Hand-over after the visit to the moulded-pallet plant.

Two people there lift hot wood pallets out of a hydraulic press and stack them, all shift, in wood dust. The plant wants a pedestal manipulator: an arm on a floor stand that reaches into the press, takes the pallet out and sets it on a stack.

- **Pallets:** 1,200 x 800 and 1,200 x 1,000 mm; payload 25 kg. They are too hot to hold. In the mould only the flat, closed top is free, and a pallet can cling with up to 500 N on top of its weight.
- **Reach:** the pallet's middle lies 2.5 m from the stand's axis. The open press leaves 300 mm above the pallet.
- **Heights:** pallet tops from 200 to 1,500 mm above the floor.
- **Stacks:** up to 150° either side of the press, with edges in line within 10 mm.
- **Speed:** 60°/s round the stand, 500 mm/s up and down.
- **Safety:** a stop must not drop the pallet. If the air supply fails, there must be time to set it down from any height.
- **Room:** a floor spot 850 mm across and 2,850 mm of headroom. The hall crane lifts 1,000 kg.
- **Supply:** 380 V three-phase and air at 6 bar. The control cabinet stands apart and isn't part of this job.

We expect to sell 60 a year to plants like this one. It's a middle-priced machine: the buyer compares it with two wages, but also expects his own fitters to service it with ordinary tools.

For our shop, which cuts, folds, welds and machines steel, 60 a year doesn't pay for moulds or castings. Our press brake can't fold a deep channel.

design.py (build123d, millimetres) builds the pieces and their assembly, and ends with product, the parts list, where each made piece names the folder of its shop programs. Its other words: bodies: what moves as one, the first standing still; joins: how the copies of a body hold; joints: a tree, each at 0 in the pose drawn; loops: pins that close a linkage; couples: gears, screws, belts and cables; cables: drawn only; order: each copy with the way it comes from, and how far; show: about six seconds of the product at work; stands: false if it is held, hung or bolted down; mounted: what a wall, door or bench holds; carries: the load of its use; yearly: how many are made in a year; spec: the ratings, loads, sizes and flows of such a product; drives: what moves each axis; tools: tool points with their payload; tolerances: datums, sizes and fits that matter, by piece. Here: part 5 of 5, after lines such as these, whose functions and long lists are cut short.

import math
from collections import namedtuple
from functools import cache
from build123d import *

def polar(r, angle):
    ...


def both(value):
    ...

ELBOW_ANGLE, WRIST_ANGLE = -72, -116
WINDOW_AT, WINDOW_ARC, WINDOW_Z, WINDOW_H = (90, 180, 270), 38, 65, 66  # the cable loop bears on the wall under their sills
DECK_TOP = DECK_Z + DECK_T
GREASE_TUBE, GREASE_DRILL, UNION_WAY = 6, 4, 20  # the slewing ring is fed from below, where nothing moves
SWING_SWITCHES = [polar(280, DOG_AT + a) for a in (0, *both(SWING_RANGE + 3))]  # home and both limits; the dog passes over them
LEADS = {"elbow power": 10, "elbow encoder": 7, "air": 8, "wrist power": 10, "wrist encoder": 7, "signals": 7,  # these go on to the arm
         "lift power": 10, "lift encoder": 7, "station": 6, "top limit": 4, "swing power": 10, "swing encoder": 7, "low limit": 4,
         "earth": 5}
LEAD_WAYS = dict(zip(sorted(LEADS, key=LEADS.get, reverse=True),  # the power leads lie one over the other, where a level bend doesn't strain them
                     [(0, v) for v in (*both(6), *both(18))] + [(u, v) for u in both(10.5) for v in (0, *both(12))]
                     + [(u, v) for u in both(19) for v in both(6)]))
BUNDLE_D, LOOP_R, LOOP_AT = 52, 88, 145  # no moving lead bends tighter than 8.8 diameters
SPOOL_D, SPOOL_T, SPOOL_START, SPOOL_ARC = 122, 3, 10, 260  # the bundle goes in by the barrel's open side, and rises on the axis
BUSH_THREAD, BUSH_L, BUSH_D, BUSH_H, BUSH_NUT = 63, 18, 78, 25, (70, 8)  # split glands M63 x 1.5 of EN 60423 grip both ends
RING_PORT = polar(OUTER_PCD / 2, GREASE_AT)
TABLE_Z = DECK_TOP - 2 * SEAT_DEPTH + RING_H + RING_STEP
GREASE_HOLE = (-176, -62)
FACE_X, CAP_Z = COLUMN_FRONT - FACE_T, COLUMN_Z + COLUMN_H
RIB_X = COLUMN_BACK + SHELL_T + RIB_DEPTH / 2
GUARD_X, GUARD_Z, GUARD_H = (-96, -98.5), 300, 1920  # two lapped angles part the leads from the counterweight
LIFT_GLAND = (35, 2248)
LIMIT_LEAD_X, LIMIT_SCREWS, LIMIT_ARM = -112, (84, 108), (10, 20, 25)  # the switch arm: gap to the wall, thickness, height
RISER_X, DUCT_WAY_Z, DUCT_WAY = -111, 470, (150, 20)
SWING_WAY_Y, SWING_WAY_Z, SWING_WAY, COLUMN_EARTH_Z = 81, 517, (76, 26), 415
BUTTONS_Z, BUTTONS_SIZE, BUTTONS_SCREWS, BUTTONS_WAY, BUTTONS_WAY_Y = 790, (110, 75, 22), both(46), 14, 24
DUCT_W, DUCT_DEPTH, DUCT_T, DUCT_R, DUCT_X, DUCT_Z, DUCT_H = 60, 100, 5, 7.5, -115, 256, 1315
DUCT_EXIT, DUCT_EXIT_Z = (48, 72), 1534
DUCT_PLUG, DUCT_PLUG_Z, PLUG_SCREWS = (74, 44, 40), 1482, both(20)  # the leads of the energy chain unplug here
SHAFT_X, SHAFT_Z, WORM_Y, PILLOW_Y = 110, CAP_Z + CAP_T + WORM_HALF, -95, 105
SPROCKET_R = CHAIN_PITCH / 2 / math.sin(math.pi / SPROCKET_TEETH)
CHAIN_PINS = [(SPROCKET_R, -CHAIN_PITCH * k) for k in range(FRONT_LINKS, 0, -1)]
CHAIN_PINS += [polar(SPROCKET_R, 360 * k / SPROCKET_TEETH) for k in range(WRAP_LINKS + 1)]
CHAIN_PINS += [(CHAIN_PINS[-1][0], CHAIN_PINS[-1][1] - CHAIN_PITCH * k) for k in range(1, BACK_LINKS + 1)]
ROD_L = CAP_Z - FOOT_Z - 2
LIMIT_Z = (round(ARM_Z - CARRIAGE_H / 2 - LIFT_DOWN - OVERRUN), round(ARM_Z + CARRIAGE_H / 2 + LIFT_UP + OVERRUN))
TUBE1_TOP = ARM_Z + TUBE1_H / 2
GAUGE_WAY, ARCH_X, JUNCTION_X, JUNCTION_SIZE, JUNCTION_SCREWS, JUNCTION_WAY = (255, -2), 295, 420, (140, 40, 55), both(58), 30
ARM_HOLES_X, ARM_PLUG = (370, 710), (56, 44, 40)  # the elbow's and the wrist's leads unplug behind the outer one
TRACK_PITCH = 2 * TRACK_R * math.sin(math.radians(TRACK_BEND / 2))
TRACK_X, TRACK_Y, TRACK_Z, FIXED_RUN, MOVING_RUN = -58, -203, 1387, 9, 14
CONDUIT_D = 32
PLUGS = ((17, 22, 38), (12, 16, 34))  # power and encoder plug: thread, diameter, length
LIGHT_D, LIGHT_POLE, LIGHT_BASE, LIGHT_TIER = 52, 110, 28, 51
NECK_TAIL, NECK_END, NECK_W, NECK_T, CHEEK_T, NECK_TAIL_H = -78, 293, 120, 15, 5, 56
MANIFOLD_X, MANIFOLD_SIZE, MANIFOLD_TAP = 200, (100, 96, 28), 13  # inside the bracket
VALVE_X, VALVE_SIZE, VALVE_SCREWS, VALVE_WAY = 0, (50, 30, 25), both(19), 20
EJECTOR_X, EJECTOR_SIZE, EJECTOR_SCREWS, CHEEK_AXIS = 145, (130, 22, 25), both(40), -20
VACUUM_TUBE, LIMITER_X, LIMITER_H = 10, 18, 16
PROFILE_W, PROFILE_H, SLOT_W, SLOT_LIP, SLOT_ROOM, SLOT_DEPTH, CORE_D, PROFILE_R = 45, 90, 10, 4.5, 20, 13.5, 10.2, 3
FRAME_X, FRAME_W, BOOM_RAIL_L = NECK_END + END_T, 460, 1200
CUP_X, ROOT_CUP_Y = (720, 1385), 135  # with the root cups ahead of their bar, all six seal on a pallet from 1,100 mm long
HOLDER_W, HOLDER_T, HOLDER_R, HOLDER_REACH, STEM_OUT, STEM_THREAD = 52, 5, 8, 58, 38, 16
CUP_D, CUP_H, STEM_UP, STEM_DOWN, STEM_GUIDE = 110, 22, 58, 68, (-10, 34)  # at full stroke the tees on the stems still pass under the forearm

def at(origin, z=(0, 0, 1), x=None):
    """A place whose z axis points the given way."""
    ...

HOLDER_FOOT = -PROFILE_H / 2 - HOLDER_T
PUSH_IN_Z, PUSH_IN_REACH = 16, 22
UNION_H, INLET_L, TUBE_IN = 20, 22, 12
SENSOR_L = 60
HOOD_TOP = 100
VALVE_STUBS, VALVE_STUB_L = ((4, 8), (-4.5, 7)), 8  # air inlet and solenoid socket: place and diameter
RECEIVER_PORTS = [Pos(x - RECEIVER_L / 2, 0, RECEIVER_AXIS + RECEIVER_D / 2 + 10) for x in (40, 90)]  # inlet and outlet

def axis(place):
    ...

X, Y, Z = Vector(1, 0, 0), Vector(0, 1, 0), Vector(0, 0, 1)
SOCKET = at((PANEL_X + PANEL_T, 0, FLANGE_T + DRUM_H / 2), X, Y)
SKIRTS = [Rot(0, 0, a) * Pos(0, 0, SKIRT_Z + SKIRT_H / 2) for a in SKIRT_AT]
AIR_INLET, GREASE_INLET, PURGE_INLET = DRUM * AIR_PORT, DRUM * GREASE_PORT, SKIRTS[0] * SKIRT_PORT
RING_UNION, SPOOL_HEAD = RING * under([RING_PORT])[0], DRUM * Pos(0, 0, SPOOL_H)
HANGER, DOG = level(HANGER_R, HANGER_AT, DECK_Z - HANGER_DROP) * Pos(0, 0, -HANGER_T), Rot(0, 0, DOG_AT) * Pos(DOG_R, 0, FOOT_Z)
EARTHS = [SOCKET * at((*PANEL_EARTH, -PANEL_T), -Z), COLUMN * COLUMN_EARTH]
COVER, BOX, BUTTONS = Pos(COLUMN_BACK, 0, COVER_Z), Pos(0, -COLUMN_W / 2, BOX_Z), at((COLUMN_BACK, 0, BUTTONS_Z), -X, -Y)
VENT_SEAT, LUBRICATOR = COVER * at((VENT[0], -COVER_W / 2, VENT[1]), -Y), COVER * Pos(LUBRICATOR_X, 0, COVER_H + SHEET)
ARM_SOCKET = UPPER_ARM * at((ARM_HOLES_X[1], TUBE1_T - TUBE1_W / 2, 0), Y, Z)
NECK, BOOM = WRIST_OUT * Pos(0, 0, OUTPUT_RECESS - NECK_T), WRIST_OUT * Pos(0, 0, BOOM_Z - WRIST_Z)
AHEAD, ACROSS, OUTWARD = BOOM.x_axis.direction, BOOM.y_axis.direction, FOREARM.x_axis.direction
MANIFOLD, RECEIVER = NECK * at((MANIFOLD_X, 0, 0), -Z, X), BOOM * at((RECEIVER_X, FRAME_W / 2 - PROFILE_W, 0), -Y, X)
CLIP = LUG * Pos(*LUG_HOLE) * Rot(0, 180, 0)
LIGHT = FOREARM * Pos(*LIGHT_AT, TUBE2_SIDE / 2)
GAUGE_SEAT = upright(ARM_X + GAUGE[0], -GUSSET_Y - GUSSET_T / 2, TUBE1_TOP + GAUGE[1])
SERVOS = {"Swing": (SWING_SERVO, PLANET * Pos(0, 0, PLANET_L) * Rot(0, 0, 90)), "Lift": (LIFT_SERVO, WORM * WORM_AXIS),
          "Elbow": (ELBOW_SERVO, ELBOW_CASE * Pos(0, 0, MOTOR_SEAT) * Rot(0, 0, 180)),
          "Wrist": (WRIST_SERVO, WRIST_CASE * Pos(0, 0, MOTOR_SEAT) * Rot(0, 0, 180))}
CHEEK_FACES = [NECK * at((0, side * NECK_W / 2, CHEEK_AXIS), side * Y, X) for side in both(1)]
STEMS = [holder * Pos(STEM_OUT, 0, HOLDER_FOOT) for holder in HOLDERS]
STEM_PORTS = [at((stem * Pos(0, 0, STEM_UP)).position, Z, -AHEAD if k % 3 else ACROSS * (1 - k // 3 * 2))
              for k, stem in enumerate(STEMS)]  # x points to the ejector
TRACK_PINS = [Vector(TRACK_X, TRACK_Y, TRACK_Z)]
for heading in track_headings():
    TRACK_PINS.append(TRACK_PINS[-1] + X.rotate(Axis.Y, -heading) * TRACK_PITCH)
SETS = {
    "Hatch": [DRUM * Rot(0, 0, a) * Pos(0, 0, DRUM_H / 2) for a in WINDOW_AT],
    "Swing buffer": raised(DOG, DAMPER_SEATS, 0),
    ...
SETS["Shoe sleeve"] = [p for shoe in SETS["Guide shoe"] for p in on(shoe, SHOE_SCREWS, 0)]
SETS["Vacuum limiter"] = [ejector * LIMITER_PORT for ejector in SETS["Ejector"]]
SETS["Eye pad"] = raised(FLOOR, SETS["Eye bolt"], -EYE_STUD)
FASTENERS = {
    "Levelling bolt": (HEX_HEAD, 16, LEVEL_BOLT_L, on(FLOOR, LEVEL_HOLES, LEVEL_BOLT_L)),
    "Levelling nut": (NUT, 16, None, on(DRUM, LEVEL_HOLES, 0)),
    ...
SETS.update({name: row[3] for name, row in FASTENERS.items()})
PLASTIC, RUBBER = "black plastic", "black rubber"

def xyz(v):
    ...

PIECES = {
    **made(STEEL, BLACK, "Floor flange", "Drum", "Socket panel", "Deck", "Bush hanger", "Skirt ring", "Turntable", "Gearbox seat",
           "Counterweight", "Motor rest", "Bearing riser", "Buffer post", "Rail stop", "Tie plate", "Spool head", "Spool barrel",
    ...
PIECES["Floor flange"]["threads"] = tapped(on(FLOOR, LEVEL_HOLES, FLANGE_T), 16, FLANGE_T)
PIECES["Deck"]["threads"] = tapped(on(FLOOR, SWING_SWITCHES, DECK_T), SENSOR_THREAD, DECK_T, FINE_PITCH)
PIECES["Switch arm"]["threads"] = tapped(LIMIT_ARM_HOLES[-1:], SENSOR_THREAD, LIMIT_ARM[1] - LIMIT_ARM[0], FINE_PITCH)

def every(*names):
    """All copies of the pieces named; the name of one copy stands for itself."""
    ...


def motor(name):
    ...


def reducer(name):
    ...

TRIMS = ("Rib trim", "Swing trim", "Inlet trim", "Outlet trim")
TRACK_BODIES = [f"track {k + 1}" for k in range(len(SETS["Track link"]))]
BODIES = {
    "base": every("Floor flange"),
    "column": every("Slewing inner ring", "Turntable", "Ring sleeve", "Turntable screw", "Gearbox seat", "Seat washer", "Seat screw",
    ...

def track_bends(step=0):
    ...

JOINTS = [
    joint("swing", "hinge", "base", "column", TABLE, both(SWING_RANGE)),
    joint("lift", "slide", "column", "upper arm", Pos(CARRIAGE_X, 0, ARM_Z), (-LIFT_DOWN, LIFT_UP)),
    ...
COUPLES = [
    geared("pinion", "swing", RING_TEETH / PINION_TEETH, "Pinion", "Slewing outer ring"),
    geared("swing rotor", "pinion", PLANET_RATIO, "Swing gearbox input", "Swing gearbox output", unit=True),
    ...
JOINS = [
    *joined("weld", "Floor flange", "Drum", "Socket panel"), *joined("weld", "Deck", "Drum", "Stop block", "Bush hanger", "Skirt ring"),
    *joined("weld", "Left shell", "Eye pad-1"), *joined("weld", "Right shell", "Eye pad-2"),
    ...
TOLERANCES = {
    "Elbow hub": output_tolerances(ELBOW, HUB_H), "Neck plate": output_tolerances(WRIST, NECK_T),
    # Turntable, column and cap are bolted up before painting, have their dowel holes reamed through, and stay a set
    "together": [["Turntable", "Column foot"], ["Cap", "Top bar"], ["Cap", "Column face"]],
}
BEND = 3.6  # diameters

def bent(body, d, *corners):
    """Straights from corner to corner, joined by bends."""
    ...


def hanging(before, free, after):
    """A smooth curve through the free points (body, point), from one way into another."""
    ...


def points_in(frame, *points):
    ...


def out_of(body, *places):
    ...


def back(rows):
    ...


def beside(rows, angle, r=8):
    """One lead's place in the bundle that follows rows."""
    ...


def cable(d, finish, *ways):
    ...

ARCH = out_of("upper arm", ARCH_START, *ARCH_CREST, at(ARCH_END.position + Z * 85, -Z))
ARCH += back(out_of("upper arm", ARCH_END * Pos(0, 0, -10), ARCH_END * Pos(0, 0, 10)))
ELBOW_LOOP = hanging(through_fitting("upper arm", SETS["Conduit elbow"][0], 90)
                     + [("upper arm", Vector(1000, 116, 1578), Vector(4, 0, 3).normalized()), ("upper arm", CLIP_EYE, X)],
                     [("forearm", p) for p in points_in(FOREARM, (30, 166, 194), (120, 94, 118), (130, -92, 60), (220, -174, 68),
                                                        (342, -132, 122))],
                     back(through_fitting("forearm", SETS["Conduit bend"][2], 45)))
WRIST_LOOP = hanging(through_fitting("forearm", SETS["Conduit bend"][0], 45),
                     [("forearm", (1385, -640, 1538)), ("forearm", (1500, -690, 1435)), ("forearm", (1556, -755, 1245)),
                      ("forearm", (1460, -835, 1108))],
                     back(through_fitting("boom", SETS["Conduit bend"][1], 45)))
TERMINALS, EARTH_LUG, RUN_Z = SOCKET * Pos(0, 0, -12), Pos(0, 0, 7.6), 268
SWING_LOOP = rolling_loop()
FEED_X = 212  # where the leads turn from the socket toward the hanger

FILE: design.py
def from_base(name, *corners):
    """From the socket, round the loop, up through the slewing ring, and on inside the column."""
    d, (u, v) = LEADS[name], LEAD_WAYS[name]
    bush, (x, y, _) = SETS["Cable bush"][0] * Pos(u, v), (SETS["Cable bush"][1] * Pos(u, v)).position
    if name == "air":
        start = points_in(AIR_INLET, (0, 0, -6), (0, 0, -50))
    elif name == "earth":
        start = points_in(EARTHS[0] * EARTH_LUG, (0, 0, 0), (0, 0, 30))
    else:
        terminal = (TERMINALS * Pos(-2.2 * u, 0.6 * v)).position
        start = [terminal, (FEED_X - u, terminal.Y, terminal.Z)]
    rows = bent("base", d, *start, *points_in(bush, (0, 0, -BUSH_L - 45), (0, 0, -BUSH_L)))
    rows += out_of("base", *[place * Pos(u, v) for place in SWING_LOOP])
    return rows + bent("column", d, (x, y, TABLE_Z), (x, y, RUN_Z), *corners)


def into_plug(name, which):
    k, place = list(SERVOS).index(name), SETS[f"{which.title()} plug"]
    end = place[k] * Pos(0, 0, PLUGS[which == "encoder"][2])
    return (end * Pos(0, 0, 45)).position, end.position


TO_ARM = list(LEADS)[:6]
LANES = {name: TRACK_Y + 11 * k - 27.5 for k, name in enumerate(TO_ARM)}


def to_duct(name):
    """Into the duct, and up it to the plug over the energy chain."""
    k, lane = TO_ARM.index(name), LANES[name]
    y, z = 12 * k - 62, DUCT_WAY_Z + 22 * k - 55
    duct_x, crest = DUCT_X - 19, DUCT_EXIT_Z + 14
    return from_base(name, (RISER_X, y, RUN_Z), (RISER_X, y, z), (RISER_X, lane - 9, z), (duct_x, lane, z + 300), (duct_x, lane, crest),
                     (TRACK_X, lane, crest), (TRACK_X, lane, DUCT_PLUG_Z + DUCT_PLUG[1] / 2))


def to_arm(name):
    """From that plug through the energy chain and over the arch into the upper arm."""
    rows = [("column", Vector(TRACK_X, LANES[name], z), -Z) for z in (DUCT_PLUG_Z - DUCT_PLUG[1] / 2, TRACK_Z + 30)]
    for body, link in zip(TRACK_BODIES, SETS["Track link"]):
        rows += out_of(body, link * at((TRACK_PITCH / 2, LANES[name] - TRACK_Y, 0), X))
    return rows + beside(ARCH, 60 * TO_ARM.index(name) - 60)


def on_from(rows, body, d, drop, *corners):
    """Straight on by drop, then by the corners."""
    _, p, way = rows[-1]
    return rows + bent(body, d, p, p + way * drop, *corners)


def join_to(rows, body, d, drop, way, lead_in):
    """From the end of rows to the start of way."""
    _, p, direction = way[0]
    return on_from(rows, body, d, drop, p - direction * lead_in, p) + way


def motor_leads(which):
    d, shift = LEADS[f"swing {which}"], 4 if which == "power" else -6  # side by side in their glands
    swing, lift, elbow, wrist = (into_plug(name, which) for name in SERVOS)
    y, (gx, gz) = -45 - 1.5 * shift, LIFT_GLAND
    elbow_gland, wrist_gland = [(gland_place * Pos(shift, 0)).position for gland_place in SETS["Motor gland"][1:]]
    poles = {name: [(ARM_SOCKET * Pos(z, x, 20 + 2 * shift)).position for x in both(ARM_PLUG[1] / 2)] for name, z in (("elbow", 8), ("wrist", -8))}
    from_plug = {name: [("upper arm", far, X)] for name, (_, far) in poles.items()}
    to_wrist = join_to(from_plug["wrist"], "upper arm", d, 85, beside(ELBOW_LOOP, 120 + 6 * shift), 45)
    return [cable(d, RUBBER, way) for way in (
        from_base(f"swing {which}", (RISER_X, 50 + shift, RUN_Z), (RISER_X, swing[1].Y, swing[1].Z), swing[1]),
        from_base(f"lift {which}", (RIB_X, y, RUN_Z), (RIB_X, y, gz), (gx + shift, y, gz), (gx + shift, -215, gz),
                  (gx + shift, -215, gz + 80), *lift),
        *[join_to(to_arm(f"{name} {which}"), "upper arm", d, 85, [("upper arm", near, X)], 60) for name, (near, _) in poles.items()],
        on_from(from_plug["elbow"], "upper arm", d, 60, elbow_gland - Z * 60, (elbow_gland.X, elbow_gland.Y, elbow[1].Z), elbow[1]),
        on_from(to_wrist, "forearm", d, 60, wrist_gland - Z * 70, (wrist_gland.X, wrist_gland.Y, wrist[1].Z), wrist[1]))]


def from_distributor(d, x, y):
    return out_of("upper arm", at((JUNCTION_X + x, y, TUBE1_TOP), -Z))


MANIFOLD_BACK = MANIFOLD_X - MANIFOLD_SIZE[0] / 2


def to_manifold(d, finish, start, elbow_angle, wrist_angle):
    """From the distributor, round both loops, and up through the bracket's floor."""
    rows = join_to(from_distributor(d, *start), "upper arm", d, 40, beside(ELBOW_LOOP, elbow_angle), 35)
    rows = join_to(rows, "forearm", d, 40, beside(WRIST_LOOP, wrist_angle), 40)
    _, end, way = rows[-1]
    corner = end + way * (BEND * d + 1)
    return cable(d, finish, rows, bent("boom", d, end, corner, corner + AHEAD * (MANIFOLD_BACK - (corner - NECK.position).dot(AHEAD))))


def valve_leads(k):
    """Air and current from the manifold to the valve on one cheek of the neck, and on to the ejector's blow-off and vacuum switch."""
    side, face, cables = 2 * k - 1, CHEEK_FACES[k], []
    for (x, _), d, finish, y in zip(VALVE_STUBS, (6, 4), ("blue plastic", RUBBER), (30, 22)):
        corners = [(MANIFOLD_BACK, y), (VALVE_X + x, y), (VALVE_X + x, NECK_W / 2 - VALVE_STUB_L)]
        cables.append(cable(d, finish, bent("boom", d, *points_in(NECK, *[(u, side * v, CHEEK_AXIS) for u, v in corners]))))
    jumper = [face * at((x, 6 * side, 3.5), X) for x in (VALVE_X + VALVE_SIZE[0] / 2, EJECTOR_X - EJECTOR_SIZE[0] / 2)]
    start, sag, end = points_in(face, *[(x, side * y, EJECTOR_SIZE[2] / 2) for x, y in (
        (VALVE_X + 10, VALVE_SIZE[1] / 2), (EJECTOR_X / 2, 62), (EJECTOR_X - 10, EJECTOR_SIZE[1] / 2))])
    return cables + [cable(4, RUBBER, out_of("boom", *jumper)), cable(6, RUBBER, hanging([("boom", start, -Z)], [("boom", sag)], [("boom", end, Z)]))]


def vacuum_tubes(k):
    """From valve to ejector, in a bow over the root bar to the first cup, along the rail to the second, and across to the third.

    So each three cups surround the pallet's middle. One tube dips under the other where they cross.
    """
    side = 2 * k - 1
    face, ports = CHEEK_FACES[k] * Pos(0, 0, EJECTOR_SIZE[2] / 2), STEM_PORTS[3 * k:3 * k + 2] + [STEM_PORTS[5 - 3 * k]]
    inlet, outlet = [(face * Pos(EJECTOR_X + x, 0)).position for x in both(EJECTOR_SIZE[0] / 2 + 10)]
    ends = [[("boom", (p * Pos(x, 0, PUSH_IN_Z)).position, -p.x_axis.direction) for x in (PUSH_IN_REACH - 10, 10 - PUSH_IN_REACH)]
            for p in ports]

    def free(*points):
        return [("boom", p) for p in points_in(BOOM, *[(x, side * y, z) for x, y, z in points])]

    supply = cable(8, RUBBER, [("boom", (face * Pos(VALVE_X + VALVE_SIZE[0] / 2 + 10, 0)).position, AHEAD), ("boom", inlet, AHEAD)])
    return [supply] + [cable(VACUUM_TUBE, RUBBER, way) for way in (
        hanging([("boom", outlet, AHEAD)], free((304, 64, 54), (346, 64, 52), (378, 82, 36)), ends[0][:1]),
        hanging(ends[0][1:], free((402, 174, 28), (448, 178, 40), (520, 176, 52), (630, 250, 50)), ends[1][:1]),
        hanging(ends[1][1:], free((840, 242, 51), (900, 207, 51), (960, 124, 51), (1050, 0, (51, 32)[k]), (1140, -124, 51),
                                  (1200, -207, 51), (1260, -242, 51)), ends[2][:1]))]


def receiver_hose(k, x, *free):
    """From the manifold's underside, under the root bar, to one of the receiver's ports."""
    return cable(8, RUBBER, hanging(out_of("boom", MANIFOLD * Pos(x, 0, MANIFOLD_SIZE[2])), [("boom", p) for p in points_in(BOOM, *free)],
                                    back(out_of("boom", RECEIVER * RECEIVER_PORTS[k]))))


def limit_lead(name, k):
    """Out of the column, and along its side to the switch."""
    z, x, y = LIMIT_Z[k], RIB_X if k else RISER_X, 66 if k else 30
    end = (SETS["Proximity switch"][len(SWING_SWITCHES) + k] * Pos(0, 0, SENSOR_L)).position
    rise = [(x, y, RUN_Z), (x, y, z)] if k else [(x, y, RUN_Z)]
    return cable(4, RUBBER, from_base(name, *rise, (x, 118, z), (LIMIT_LEAD_X, 130, z), (LIMIT_LEAD_X, 186, z), (end.X - 32, 186, z),
                                      end + Y * 18 - X * 32, end + Y * 18, end))


def swing_switch_lead(k, terminal, *round_the_wall):
    end, start = (SETS["Proximity switch"][k] * Pos(0, 0, SENSOR_L)).position, TERMINALS * Pos(*terminal)
    return cable(4, RUBBER, bent("base", 4, start.position, (start * Pos(0, 0, -30)).position, *round_the_wall,
                                 end - Z * (72 if round_the_wall else 16), end))


def floor_line(d, finish, start, *points):
    *free, last = points
    return cable(d, finish,
                 hanging(out_of("base", start), [("base", p) for p in free],
                         [("base", Vector(last), (Vector(last) - Vector(free[-1])).normalized())]))


PUSH_IN_MOUTH = at((PUSH_IN_REACH - 10, 0, PUSH_IN_Z), X)
GREASE_TAP, GAUGE_TAP = (LUBRICATOR * Pos(0, 0, -12)).position, (GAUGE_SEAT * Pos(0, 0, -16)).position
CHAIN_ENDS = [Vector(SHAFT_X + x, 0, SHAFT_Z + z) for x, z in (CHAIN_PINS[0], CHAIN_PINS[-1])]

COLUMN_LUG = (EARTHS[1] * EARTH_LUG).position
EARTH_WAY = [(RISER_X, 40, RUN_Z)] + [(x, SWING_WAY_Y, z)
                                      for x, z in ((RISER_X, SWING_WAY_Z - 28), (COLUMN_LUG.X - 22, SWING_WAY_Z - 28),
                                                   (COLUMN_LUG.X - 22, COLUMN_EARTH_Z))]

# The cabinet (380 V three-phase) is not part of the robot. It holds the isolator, a 16 A breaker, the fuses of the 24 V rails, and a main
# contactor that stays open after a loss of supply until it is reset. All current reaches the robot through the base socket.
# Rails: drive bus 540 V DC, 20 A; 24 V 5 A for the brakes; 24 V 2 A for signals; 5 V 0.2 A from each drive for its encoder; air at 6 bar.
# Swing, lift, elbow and wrist motor: a drive each (1.5, 2, 1 and 0.75 kW; 12, 15, 10 and 8 A peak), "power" lead of 4 x 1.5 mm2 and 2 x 0.75 mm2.
# Brakes, 24 V 0.5 to 0.9 A: each drive's brake relay, by the pair in that lead. Encoders: each drive's feedback input, "encoder" lead.
# Stop button: two channels of the safety relay, "station" lead; it takes the drives' torque off and drops the brakes, and leaves the vacuum on.
# Home and limit switches of swing and lift: 24 V inputs, a lead each. Elbow and wrist: safe position limits of their drives.
# With the arm straight, the controller holds the swing to 550 N m, and 1,700 at peak, so that the elbow's drive keeps its place.
# The swing's drive has a safe speed limit at 63 degrees/s, where the loaded arm carries 380 J; its crash dampers take 450 J.
# Valves (4 x 2 W), stack light (3 W), vacuum switches and supply pressure switch: "signals" lead to the distributor, and on to the manifold.
# Without current the valves give suction; only the blow-off valve, with current, lets the pallet go. If the air fails, the manifold's
# non-return valve shuts and its switch has the pallet set down, while the receiver drives the ejectors for 4.5 s.
# Each vacuum switch is open to its three cups and set to 0.2 bar, which the ejector reaches only when all three seal; both must report.
# The limiters let the cups go at 1,250 N, below what the frame and both reducers bear; the lift stops if a pallet asks more than 800 N.
# Earth: the socket's frame earths the base, a 6 mm2 "earth" lead the column, and each motor's earth core the link that it is bolted to.
CABLES = [
    *motor_leads("power"), *motor_leads("encoder"), *valve_leads(0), *valve_leads(1), *vacuum_tubes(0), *vacuum_tubes(1),
    *[cable(LEADS[name], "blue plastic" if name == "air" else RUBBER, to_duct(name)) for name in TO_ARM],
    to_manifold(8, "blue plastic", (9, -4), 225, 0), to_manifold(5, RUBBER, (10, 4), 290, 120), to_manifold(5, RUBBER, (5, 9), 335, 240),
    receiver_hose(0, 25, (270, 0, -58), (380, 0, -60), (490, 15, -22)),
    receiver_hose(1, -35, (185, 10, -72), (270, 10, -96), (420, -15, -72), (545, 10, -22)),
    limit_lead("low limit", 0), limit_lead("top limit", 1), swing_switch_lead(0, (51, 12)),
    swing_switch_lead(1, (-51, -12), *[(*polar(283, -a), 32) for a in range(35, 110, 20)]),
    swing_switch_lead(2, (-51, 12), *[(*polar(272, -a), 32) for a in range(40, 140, 20)]),
    *[cable(LEADS[name], finish, join_to(to_arm(name), "upper arm", LEADS[name], 45, back(from_distributor(LEADS[name], -7, y)), 55))
      for name, finish, y in (("air", "blue plastic", -5), ("signals", RUBBER, 5))],
    cable(4, RUBBER,
          on_from(join_to(from_distributor(4, 2, 0), "upper arm", 4, 30, beside(ELBOW_LOOP, 0, 0), 30), "forearm", 4, 30,
                  LIGHT.position - Z * 40, LIGHT.position + Z * (LIGHT_POLE + LIGHT_BASE))),
    cable(4, "white plastic",
          on_from(from_distributor(4, 0, -11), "upper arm", 4, 25, (GAUGE_WAY[0] + 40, -30, TUBE1_TOP - 25), (*GAUGE_WAY, TUBE1_TOP - 25),
                  (*GAUGE_WAY, TUBE1_TOP + 18)), [("upper arm", GAUGE_TAP, -Y)]),
    cable(LEADS["earth"], "#9ab61e plastic", from_base("earth", *EARTH_WAY, COLUMN_LUG)),
    cable(6, RUBBER,
          from_base("station", (RIB_X + 3, BUTTONS_WAY_Y, RUN_Z), (RIB_X + 3, BUTTONS_WAY_Y, BUTTONS_Z),
                    BUTTONS.position + Y * BUTTONS_WAY_Y)),
    cable(4, "white plastic",
          bent("column", 4, GREASE_TAP, GREASE_TAP - Z * 18, GREASE_TAP - Z * 18 - Y * 80, (GREASE_TAP.X, -80, 315), (*GREASE_HOLE, 275),
               (*GREASE_HOLE, TABLE_Z - 1))),
    cable(GREASE_TUBE, "white plastic",
          bent("base", GREASE_TUBE, *points_in(RING_UNION, (0, 0, UNION_H - TUBE_IN)), (*RING_PORT, GREASE_INLET.position.Z),
               *points_in(GREASE_INLET, (0, 0, TUBE_IN - INLET_L)))),
    cable(BUNDLE_D, RUBBER, out_of("base", *SWING_LOOP)),
    cable(CONDUIT_D, RUBBER, ARCH[:-1]), cable(CONDUIT_D, RUBBER, ELBOW_LOOP[3:-3]), cable(CONDUIT_D, RUBBER, WRIST_LOOP[3:-3]),
    floor_line(36, "#3a3a3c rubber", SOCKET * Pos(0, 0, HOOD_TOP), (500, -28, 48), (640, -80, 19), (820, -125, 19)),
    floor_line(10, RUBBER, AIR_INLET * PUSH_IN_MOUTH, (268, -210, 48), (325, -215, 14), (430, -150, 7), (620, -20, 6)),
    floor_line(8, "light grey plastic", PURGE_INLET * PUSH_IN_MOUTH, (45, -350, 90), (110, -362, 16), (215, -312, 7), (330, -255, 5)),
    cable(4, "blackened steel", [("upper arm", CHAIN_ENDS[0], Z), ("column", Vector(CHAIN_ENDS[0].X, 0, SHAFT_Z), Z),
                                 ("top shaft", Vector(SHAFT_X, 0, SHAFT_Z + SPROCKET_R), -X),
                                 ("column", Vector(CHAIN_ENDS[1].X, 0, SHAFT_Z), -Z), ("counterweight", CHAIN_ENDS[1], -Z)]),
]


# Order of assembly

def put(way, travel, *names):
    return [{"put": every(*names), "from": xyz(way), "travel": travel}]


def first(*names):
    return [{"put": every(*names)}]


def driven(*names, travel=None, sense=1):
    """Each copy goes in along its own axis."""
    steps = []
    for name in names:
        ways = {}
        for copy, place in zip(every(name), SETS[name]):
            ways.setdefault(tuple(xyz(place.z_axis.direction * sense)), []).append(copy)
        steps += [step for way, copies in ways.items() for step in put(way, travel or FASTENERS[name][2] + 20, *copies)]
    return steps


def slid(name, way, travel):
    """One after the other into a slot, the farthest first."""
    return [step for copy, _ in sorted(zip(every(name), SETS[name]), key=lambda row: row[1].position.dot(way))
            for step in put(way, travel, copy)]


def group(name, way, travel, steps):
    return [{"group": name, "steps": steps}, *put(way, travel, "@" + name)]


def seated(place, travel, *names):
    return put(axis(place), travel, *names)


def plugged(name):
    k = list(SERVOS).index(name)
    return seated(SETS["Power plug"][k], 20, f"Power plug-{k + 1}", f"Encoder plug-{k + 1}")


def through_the_flange(name, way, k=0):
    """Out of its seat in the drum, across to the axis, and down through the floor flange's bore."""
    x, y, _ = SETS[name][k].position
    return [{"put": [f"{name}-{k + 1}"], "path": [xyz(way), xyz((-x, -y, 0)), xyz(-Z * DECK_TOP)]}]


def cycloidal_drive(name):
    return [*put(-Z, 80, *reducer(name), f"{name} reducer output"), *driven(f"{name} case screw"), *put(Z, 50, f"{name} motor O-ring"),
            *group(f"{name.lower()} motor", Z, 120,
                   [*first(*motor(name)), *put(-Z, 60, f"{name} reducer gear"), *driven(f"{name} gear screw")]),
            *driven(f"{name} motor screw", travel=160), *plugged(name), *put(-Z, 30, f"{name} dowel"),
            *driven(f"{name} grease nipple", f"{name} grease plug", travel=20)]


ORDER = [
    *first("Floor flange"), *put(Z, 130, "Drum"), *put(Z, 130, "Socket panel"),
    *group("deck", Z, 130, [*first("Deck"), *put(-Z, 30, "Bush hanger"), *put(Z, 40, "Stop block"), *put(Z, 60, "Skirt ring")]),
    # The base stands on trestles until the spool is in
    *through_the_flange("Cable bush", axis(HANGER) * 25), *through_the_flange("Bush nut", -axis(HANGER) * 20),
    *through_the_flange("Earth washer", -X * 30), *through_the_flange("Earth screw", -X * 30),
    *driven("Levelling nut", "Levelling bolt", travel=160),
    *put(X, 70, "Base socket", "Base plug"), *driven("Socket screw"),
    *seated(AIR_INLET, 20, "Air inlet"), *seated(GREASE_INLET, 30, "Grease inlet"), *put(Z, 70, *every("Proximity switch")[:3]),
    *[step for k in range(len(SWING_SWITCHES)) for step in through_the_flange("Switch nut", -Z * 40, k)],
    *group("slewing ring", Z, 60, [*first("Slewing outer ring", "Slewing inner ring"), *put(-Z, 20, "Ring union")]), *driven("Ring screw"),
    *group("turntable", Z, 100, [*first("Turntable"), *driven("Foot dowel")]),
    *driven("Ring sleeve", "Turntable screw", travel=240),
    *group("spool", -Z, 260,
           [*first("Spool floor"), *put(Z, 30, "Spool barrel"), *put(Z, 30, "Spool head"), *put(Z, 30, "Cable bush-2"),
            {"put": ["Bush nut-2"], "path": [xyz(-Z * 20), xyz((*polar(SPOOL_D, SPOOL_START + SPOOL_ARC / 2 + 180), 0))]},
            *put(X, 80, "Spool clip"), *driven("Spool clip screw")]),
    *driven("Spool screw"),
    *group("column", Z, 160, [*first("Column foot"), *put(-Y, 30, "Left shell"), *put(Y, 30, "Right shell"),
                              *put(X, 300, "Column rib", "Top bar", "Eye pad"), *put(X, 40, "Column face"), *put(-Y, 30, "Duct"),
                              *driven("Eye bolt", "Rail stop", travel=40), *driven("Rail stop screw"), *put(X, 40, "Rail"),
                              *driven("Rail screw", "Cap dowel")]),
    *group("dog", DOG.x_axis.direction, 90, [*first("Swing dog"), *driven("Swing buffer", travel=20)]),
    *driven("Dog screw"), *driven("Foot plug", travel=20),
    *driven("Foot screw"), *put(-X, 20, "Earth washer-2"), *put(-X, 20, "Earth screw-2"),
    *[{"put": [trim], "in_place": "wound"} for trim in every(*TRIMS)],  # each is pushed onto its edge all the way round
    *group("swing gearbox", Z, 110, [*first("Gearbox seat"),
                                     *put(Z, 90, "Swing gearbox case", "Swing gearbox output", "Swing gearbox input"),
                                     *driven("Gearbox screw"), *put(-Z, 70, "Pinion"), *put(-Z, 20, "End plate-1"),
                                     *put(-Z, 40, "End screw-1")]),
    *driven("Seat washer", travel=20), *driven("Jack screw", "Seat screw"),  # the backlash is set with the skirts off
    *group("swing motor", Z, 70, [*first(*motor("Swing")), *plugged("Swing")]), *driven("Swing motor screw", travel=160),
    *[step for k in (3, 2, 1) for step in put(Z, 1000, f"Rail block-{8 - 2 * k - 1}", f"Rail block-{8 - 2 * k}")],
    *[{"put": [guard], "path": [xyz(Y * way), xyz(Z * (CAP_Z - GUARD_Z + 20))]} for guard, way in zip(every("Cable guard"), (10, -10))],
    *driven("Guard screw"), *put(Z, ROD_L + 20, "Guide rod"),
    *group("counterweight", Z, 1550,
           [*first("Counterweight"), *driven("Guide shoe", "Shoe sleeve", "Shoe washer", travel=30), *driven("Shoe screw"),
            *driven("Take-up stud"), *put(Z, 60, "Take-up lock nut"), *put(Z, 50, "Take-up anchor"), *put(Z, 30, "Take-up nut")]),
    *group("head", Z, 160,
           [*first("Cap"), *put(Z, 30, "Worm box case", "Worm box cover", "Worm box breather", "Worm wheel", "Worm"),
            *driven("Worm box screw"), *put(-Z, 30, "Buffer post"), *driven("Post screw"), *put(-Z, 30, "Carriage buffer", "Weight buffer")]),
    *driven("Cap screw"), *put(Z, 80, "Motor rest"), *driven("Rest screw", travel=90), *put(Z, 20, "Rest pad"),
    *put(-X, 70, *motor("Lift")), *driven("Lift motor screw", travel=160), *plugged("Lift"),
    *group("top shaft", Y, 150, [*first("Top shaft"), *driven("Key", travel=20), *put(Y, 160, "Sprocket"), *driven("Sprocket screw")]),
    *put(-Y, 20, "End plate-2"), *put(-Y, 40, "End screw-2"), *put(Y, 60, "Bearing riser"), *put(Y, 60, "Bearing shim"),
    *put(Y, 60, "Pillow housing", "Pillow ring"), *driven("Pillow washer", travel=30), *driven("Pillow screw", "Pillow set screw"),
    *group("upper arm", X, 40,
           [*first("Carriage plate"), *put(X, 30, "Upper arm tube"), *put(-Z, 30, "Lower gusset"), *put(Z, 30, "Upper gusset"),
            *put(X, 60, "Elbow housing"), *put(Z, 30, "Conduit lug")]),
    *driven("Block screw"), *put(Z, 30, "Chain anchor"), *driven("Carriage anchor screw"),
    {"put": every("Lift chain"), "in_place": "wound"},  # laid over the sprocket and pinned through the hand hole, with both loads propped

    *put(Y, 20, "Service cover"), *driven("Service screw"),
    *cycloidal_drive("Elbow"),
    *group("forearm", -Z, 40, [*first("Elbow hub"), *put(OUTWARD, 60, "Forearm tube"), *put(OUTWARD, 60, "Wrist housing"),
                               *put(Z, 50, "Hub rib")]),
    *driven("Elbow washer", "Elbow output screw", travel=130), *put(-Z, 20, "Hub cover"), *driven("Hub cover screw"),
    *cycloidal_drive("Wrist"),
    *group("neck", -Z, 40,
           [*first("Neck plate"), *put(-Z, 30, "Neck cheek"), *put(-AHEAD, 30, "Neck tail"), *put(-Z, 40, "Neck floor"),
            *put(AHEAD, 30, "Neck end")]),
    *driven("Wrist washer", "Wrist output screw", travel=80), *put(-Z, 90, "Manifold"), *driven("Manifold screw"),
    *group("frame", AHEAD, 30, [*first("Root bar"), *slid("Root slot nut", ACROSS, FRAME_W), *put(AHEAD, 30, "Boom rail"),
                                *slid("Rail slot nut", AHEAD, BOOM_RAIL_L + 20),
                                *driven("Tie plate", travel=20), *driven("Core screw", "Tie screw"), *put(Z, 100, "Tip bar"),
                                *driven("Tip screw"), *put(Z, 120, *every("Cup holder")), *driven("Holder screw"),
                                *put(Z, 100, "Receiver"), *driven("Receiver screw")]),
    *driven("Root washer", travel=20), *driven("Root screw"),
    *[step for k in range(1, len(STEMS) + 1)
      for step in group(f"cup {k}", -Z, 80,
                        [*first(f"Cup stem-{k}"), *put(Z, 80, f"Lower stem nut-{k}"), *put(-Z, 20, f"Cup plate-{k}", f"Cup lip-{k}")])],
    *driven("Upper stem nut", travel=70), *driven("Cup tee", "Cup elbow", "Vacuum valve", "Ejector", "Vacuum limiter", travel=30),
    *driven("Valve screw", "Ejector screw"),
    *put(X, 60, "Duct plug"), *driven("Duct plug screw"), *put(Y, 110, "Arm plug"), *driven("Arm plug screw", travel=110),
    *put(X, 60, "Track fixed end"), *driven("Fixed end screw", travel=90), *put(-Y, 30, "Track bracket"), *driven("Bracket screw"),
    *put(-X, 60, "Track moving end"), *driven("Moving end screw"),
    *[{"put": [link], "in_place": "opened"} for link in every("Track link")],  # each link's side plates spring over the next one's pins
    *put(Z, 30, "Conduit union"), *driven("Conduit elbow", "Conduit bend", "Motor gland", "Small gland", travel=20),
    *seated(GAUGE_SEAT, 30, "Gauge"), *put(Z, 60, "Distributor"), *driven("Distributor screw", travel=70),
    *seated(CLIP, 20, "Conduit clip"), *driven("Clip screw"), *driven("Clip nut", travel=20),
    *put(Z, 30, "Light pole", "Green light", "Amber light", "Red light"),
    *driven("Arm cover", travel=20), *driven("Arm cover screw"), *put(Y, 20, "Switch arm"), *driven("Switch arm screw"),
    *put(Y, 50, *every("Proximity switch")[3:]), *put(Y, 60, *every("Switch nut")[3:]),
    *put(-X, 20, "Button panel", "Stop button"), *driven("Panel screw"), *put(-X, 20, "Rating plate"), *driven("Plate screw"),
    *put(-Y, 120, "Chain box"), *driven("Box screw"),
    *group("motor cover", -X, 180,
           [*first("Motor cover"), *put(Z, 20, "Cover lid"), *seated(VENT_SEAT, 20, "Vent"), *driven("Vent nut", travel=20),
            *put(Z, 20, "Lubricator"), *driven("Lubricator nut", travel=20)]),
    *driven("Cover screw"), *[step for hatch, a in zip(every("Hatch"), WINDOW_AT) for step in put((*polar(1, a), 0), 60, hatch)],
    *driven("Hatch screw"),
    *[step for skirt, place in zip(("Skirt", "Rear skirt"), SKIRTS) for step in put(place.x_axis.direction, 340, skirt)],
    *driven("Skirt screw"), *seated(PURGE_INLET, 20, "Purge inlet"),
]



def at_height(step, seconds, **angles):
    links = {body: now - drawn
             for body, now, drawn in zip(TRACK_BODIES, track_bends(step), track_bends()) if body not in (TRACK_BODIES[0], TRACK_BODIES[-6])}
    return {"move": {"lift": 2 * TRACK_PITCH * step, **links, **angles}, "seconds": seconds, "steady": True}


SHOW = [
    *[at_height(k, 0.35, swing=10 * k, elbow=4 * k, wrist=28 * k) for k in (1, 2, 3, 4)],
    {"move": {"swing": 70, "elbow": -ELBOW_ANGLE, "wrist": -WRIST_ANGLE}, "seconds": 0.9},
    at_height(3, 0.35), at_height(4, 0.35),
    {"move": {"swing": -100, "elbow": 20, "wrist": 170}, "seconds": 3},
    *[at_height(k, 0.25) for k in (3, 2, 1, 0)],
]

TOOL_POINT = BOOM * Pos((FRAME_X + PROFILE_W + STEM_OUT + CUP_X[-1]) / 2, 0, HOLDER_FOOT - STEM_DOWN - 5 - CUP_H)
PAYLOAD = 25

product = {
    "name": "Press loading pedestal manipulator",
    "yearly": 60,
    "pieces": PIECES,
    "bodies": BODIES,
    "joins": JOINS,
    "tolerances": TOLERANCES,
    "joints": JOINTS,
    "couples": COUPLES,
    "loops": [{"between": [TRACK_BODIES[-1], "upper arm"], "at": xyz(TRACK_PINS[-1]), "axis": xyz(Y)}],
    # Rated: swing 4.8 N m x 200 x 0.85, lift 6.4 N m x 30 x 0.65 on a 58 mm radius, elbow 3.2 N m x 121 x 0.8, wrist 2.4 N m x 108 x 0.75
    "drives": [{"joint": name.lower(), "by": every(f"{name} motor stator", f"{name} motor rotor"), "rated": rated, "peak": peak,
                "speed": speed, "brake": True}
               for name, rated, peak, speed in (("Swing", 800, 2000, 60), ("Lift", 2100, 3000, 500), ("Elbow", 300, 900, 90),
                                                ("Wrist", 190, 570, 90))],
    "tools": [{"on": "Boom rail-1", "at": xyz(TOOL_POINT.position), "payload_kg": PAYLOAD}],
    "cables": CABLES,
    "order": ORDER,
    "show": SHOW,
    "stands": False,
    "mounted": every("Floor flange"),  # on eight M16 anchors, which belong to the floor
    "carries": [{"on": every("Cup plate"), "newtons": 10 * PAYLOAD}],
    "spec": {
        "grams": 825000,
        "volts": 380,
        "watts": 5250,
        "flows": [{"of": "air", "bar": 0.6, "in": xyz((SETS["Cup plate"][2] * Pos(0, 0, -12)).position),
                   "out": xyz((STEM_PORTS[2] * PUSH_IN_MOUTH).position), "bore": 4}],
    },
}
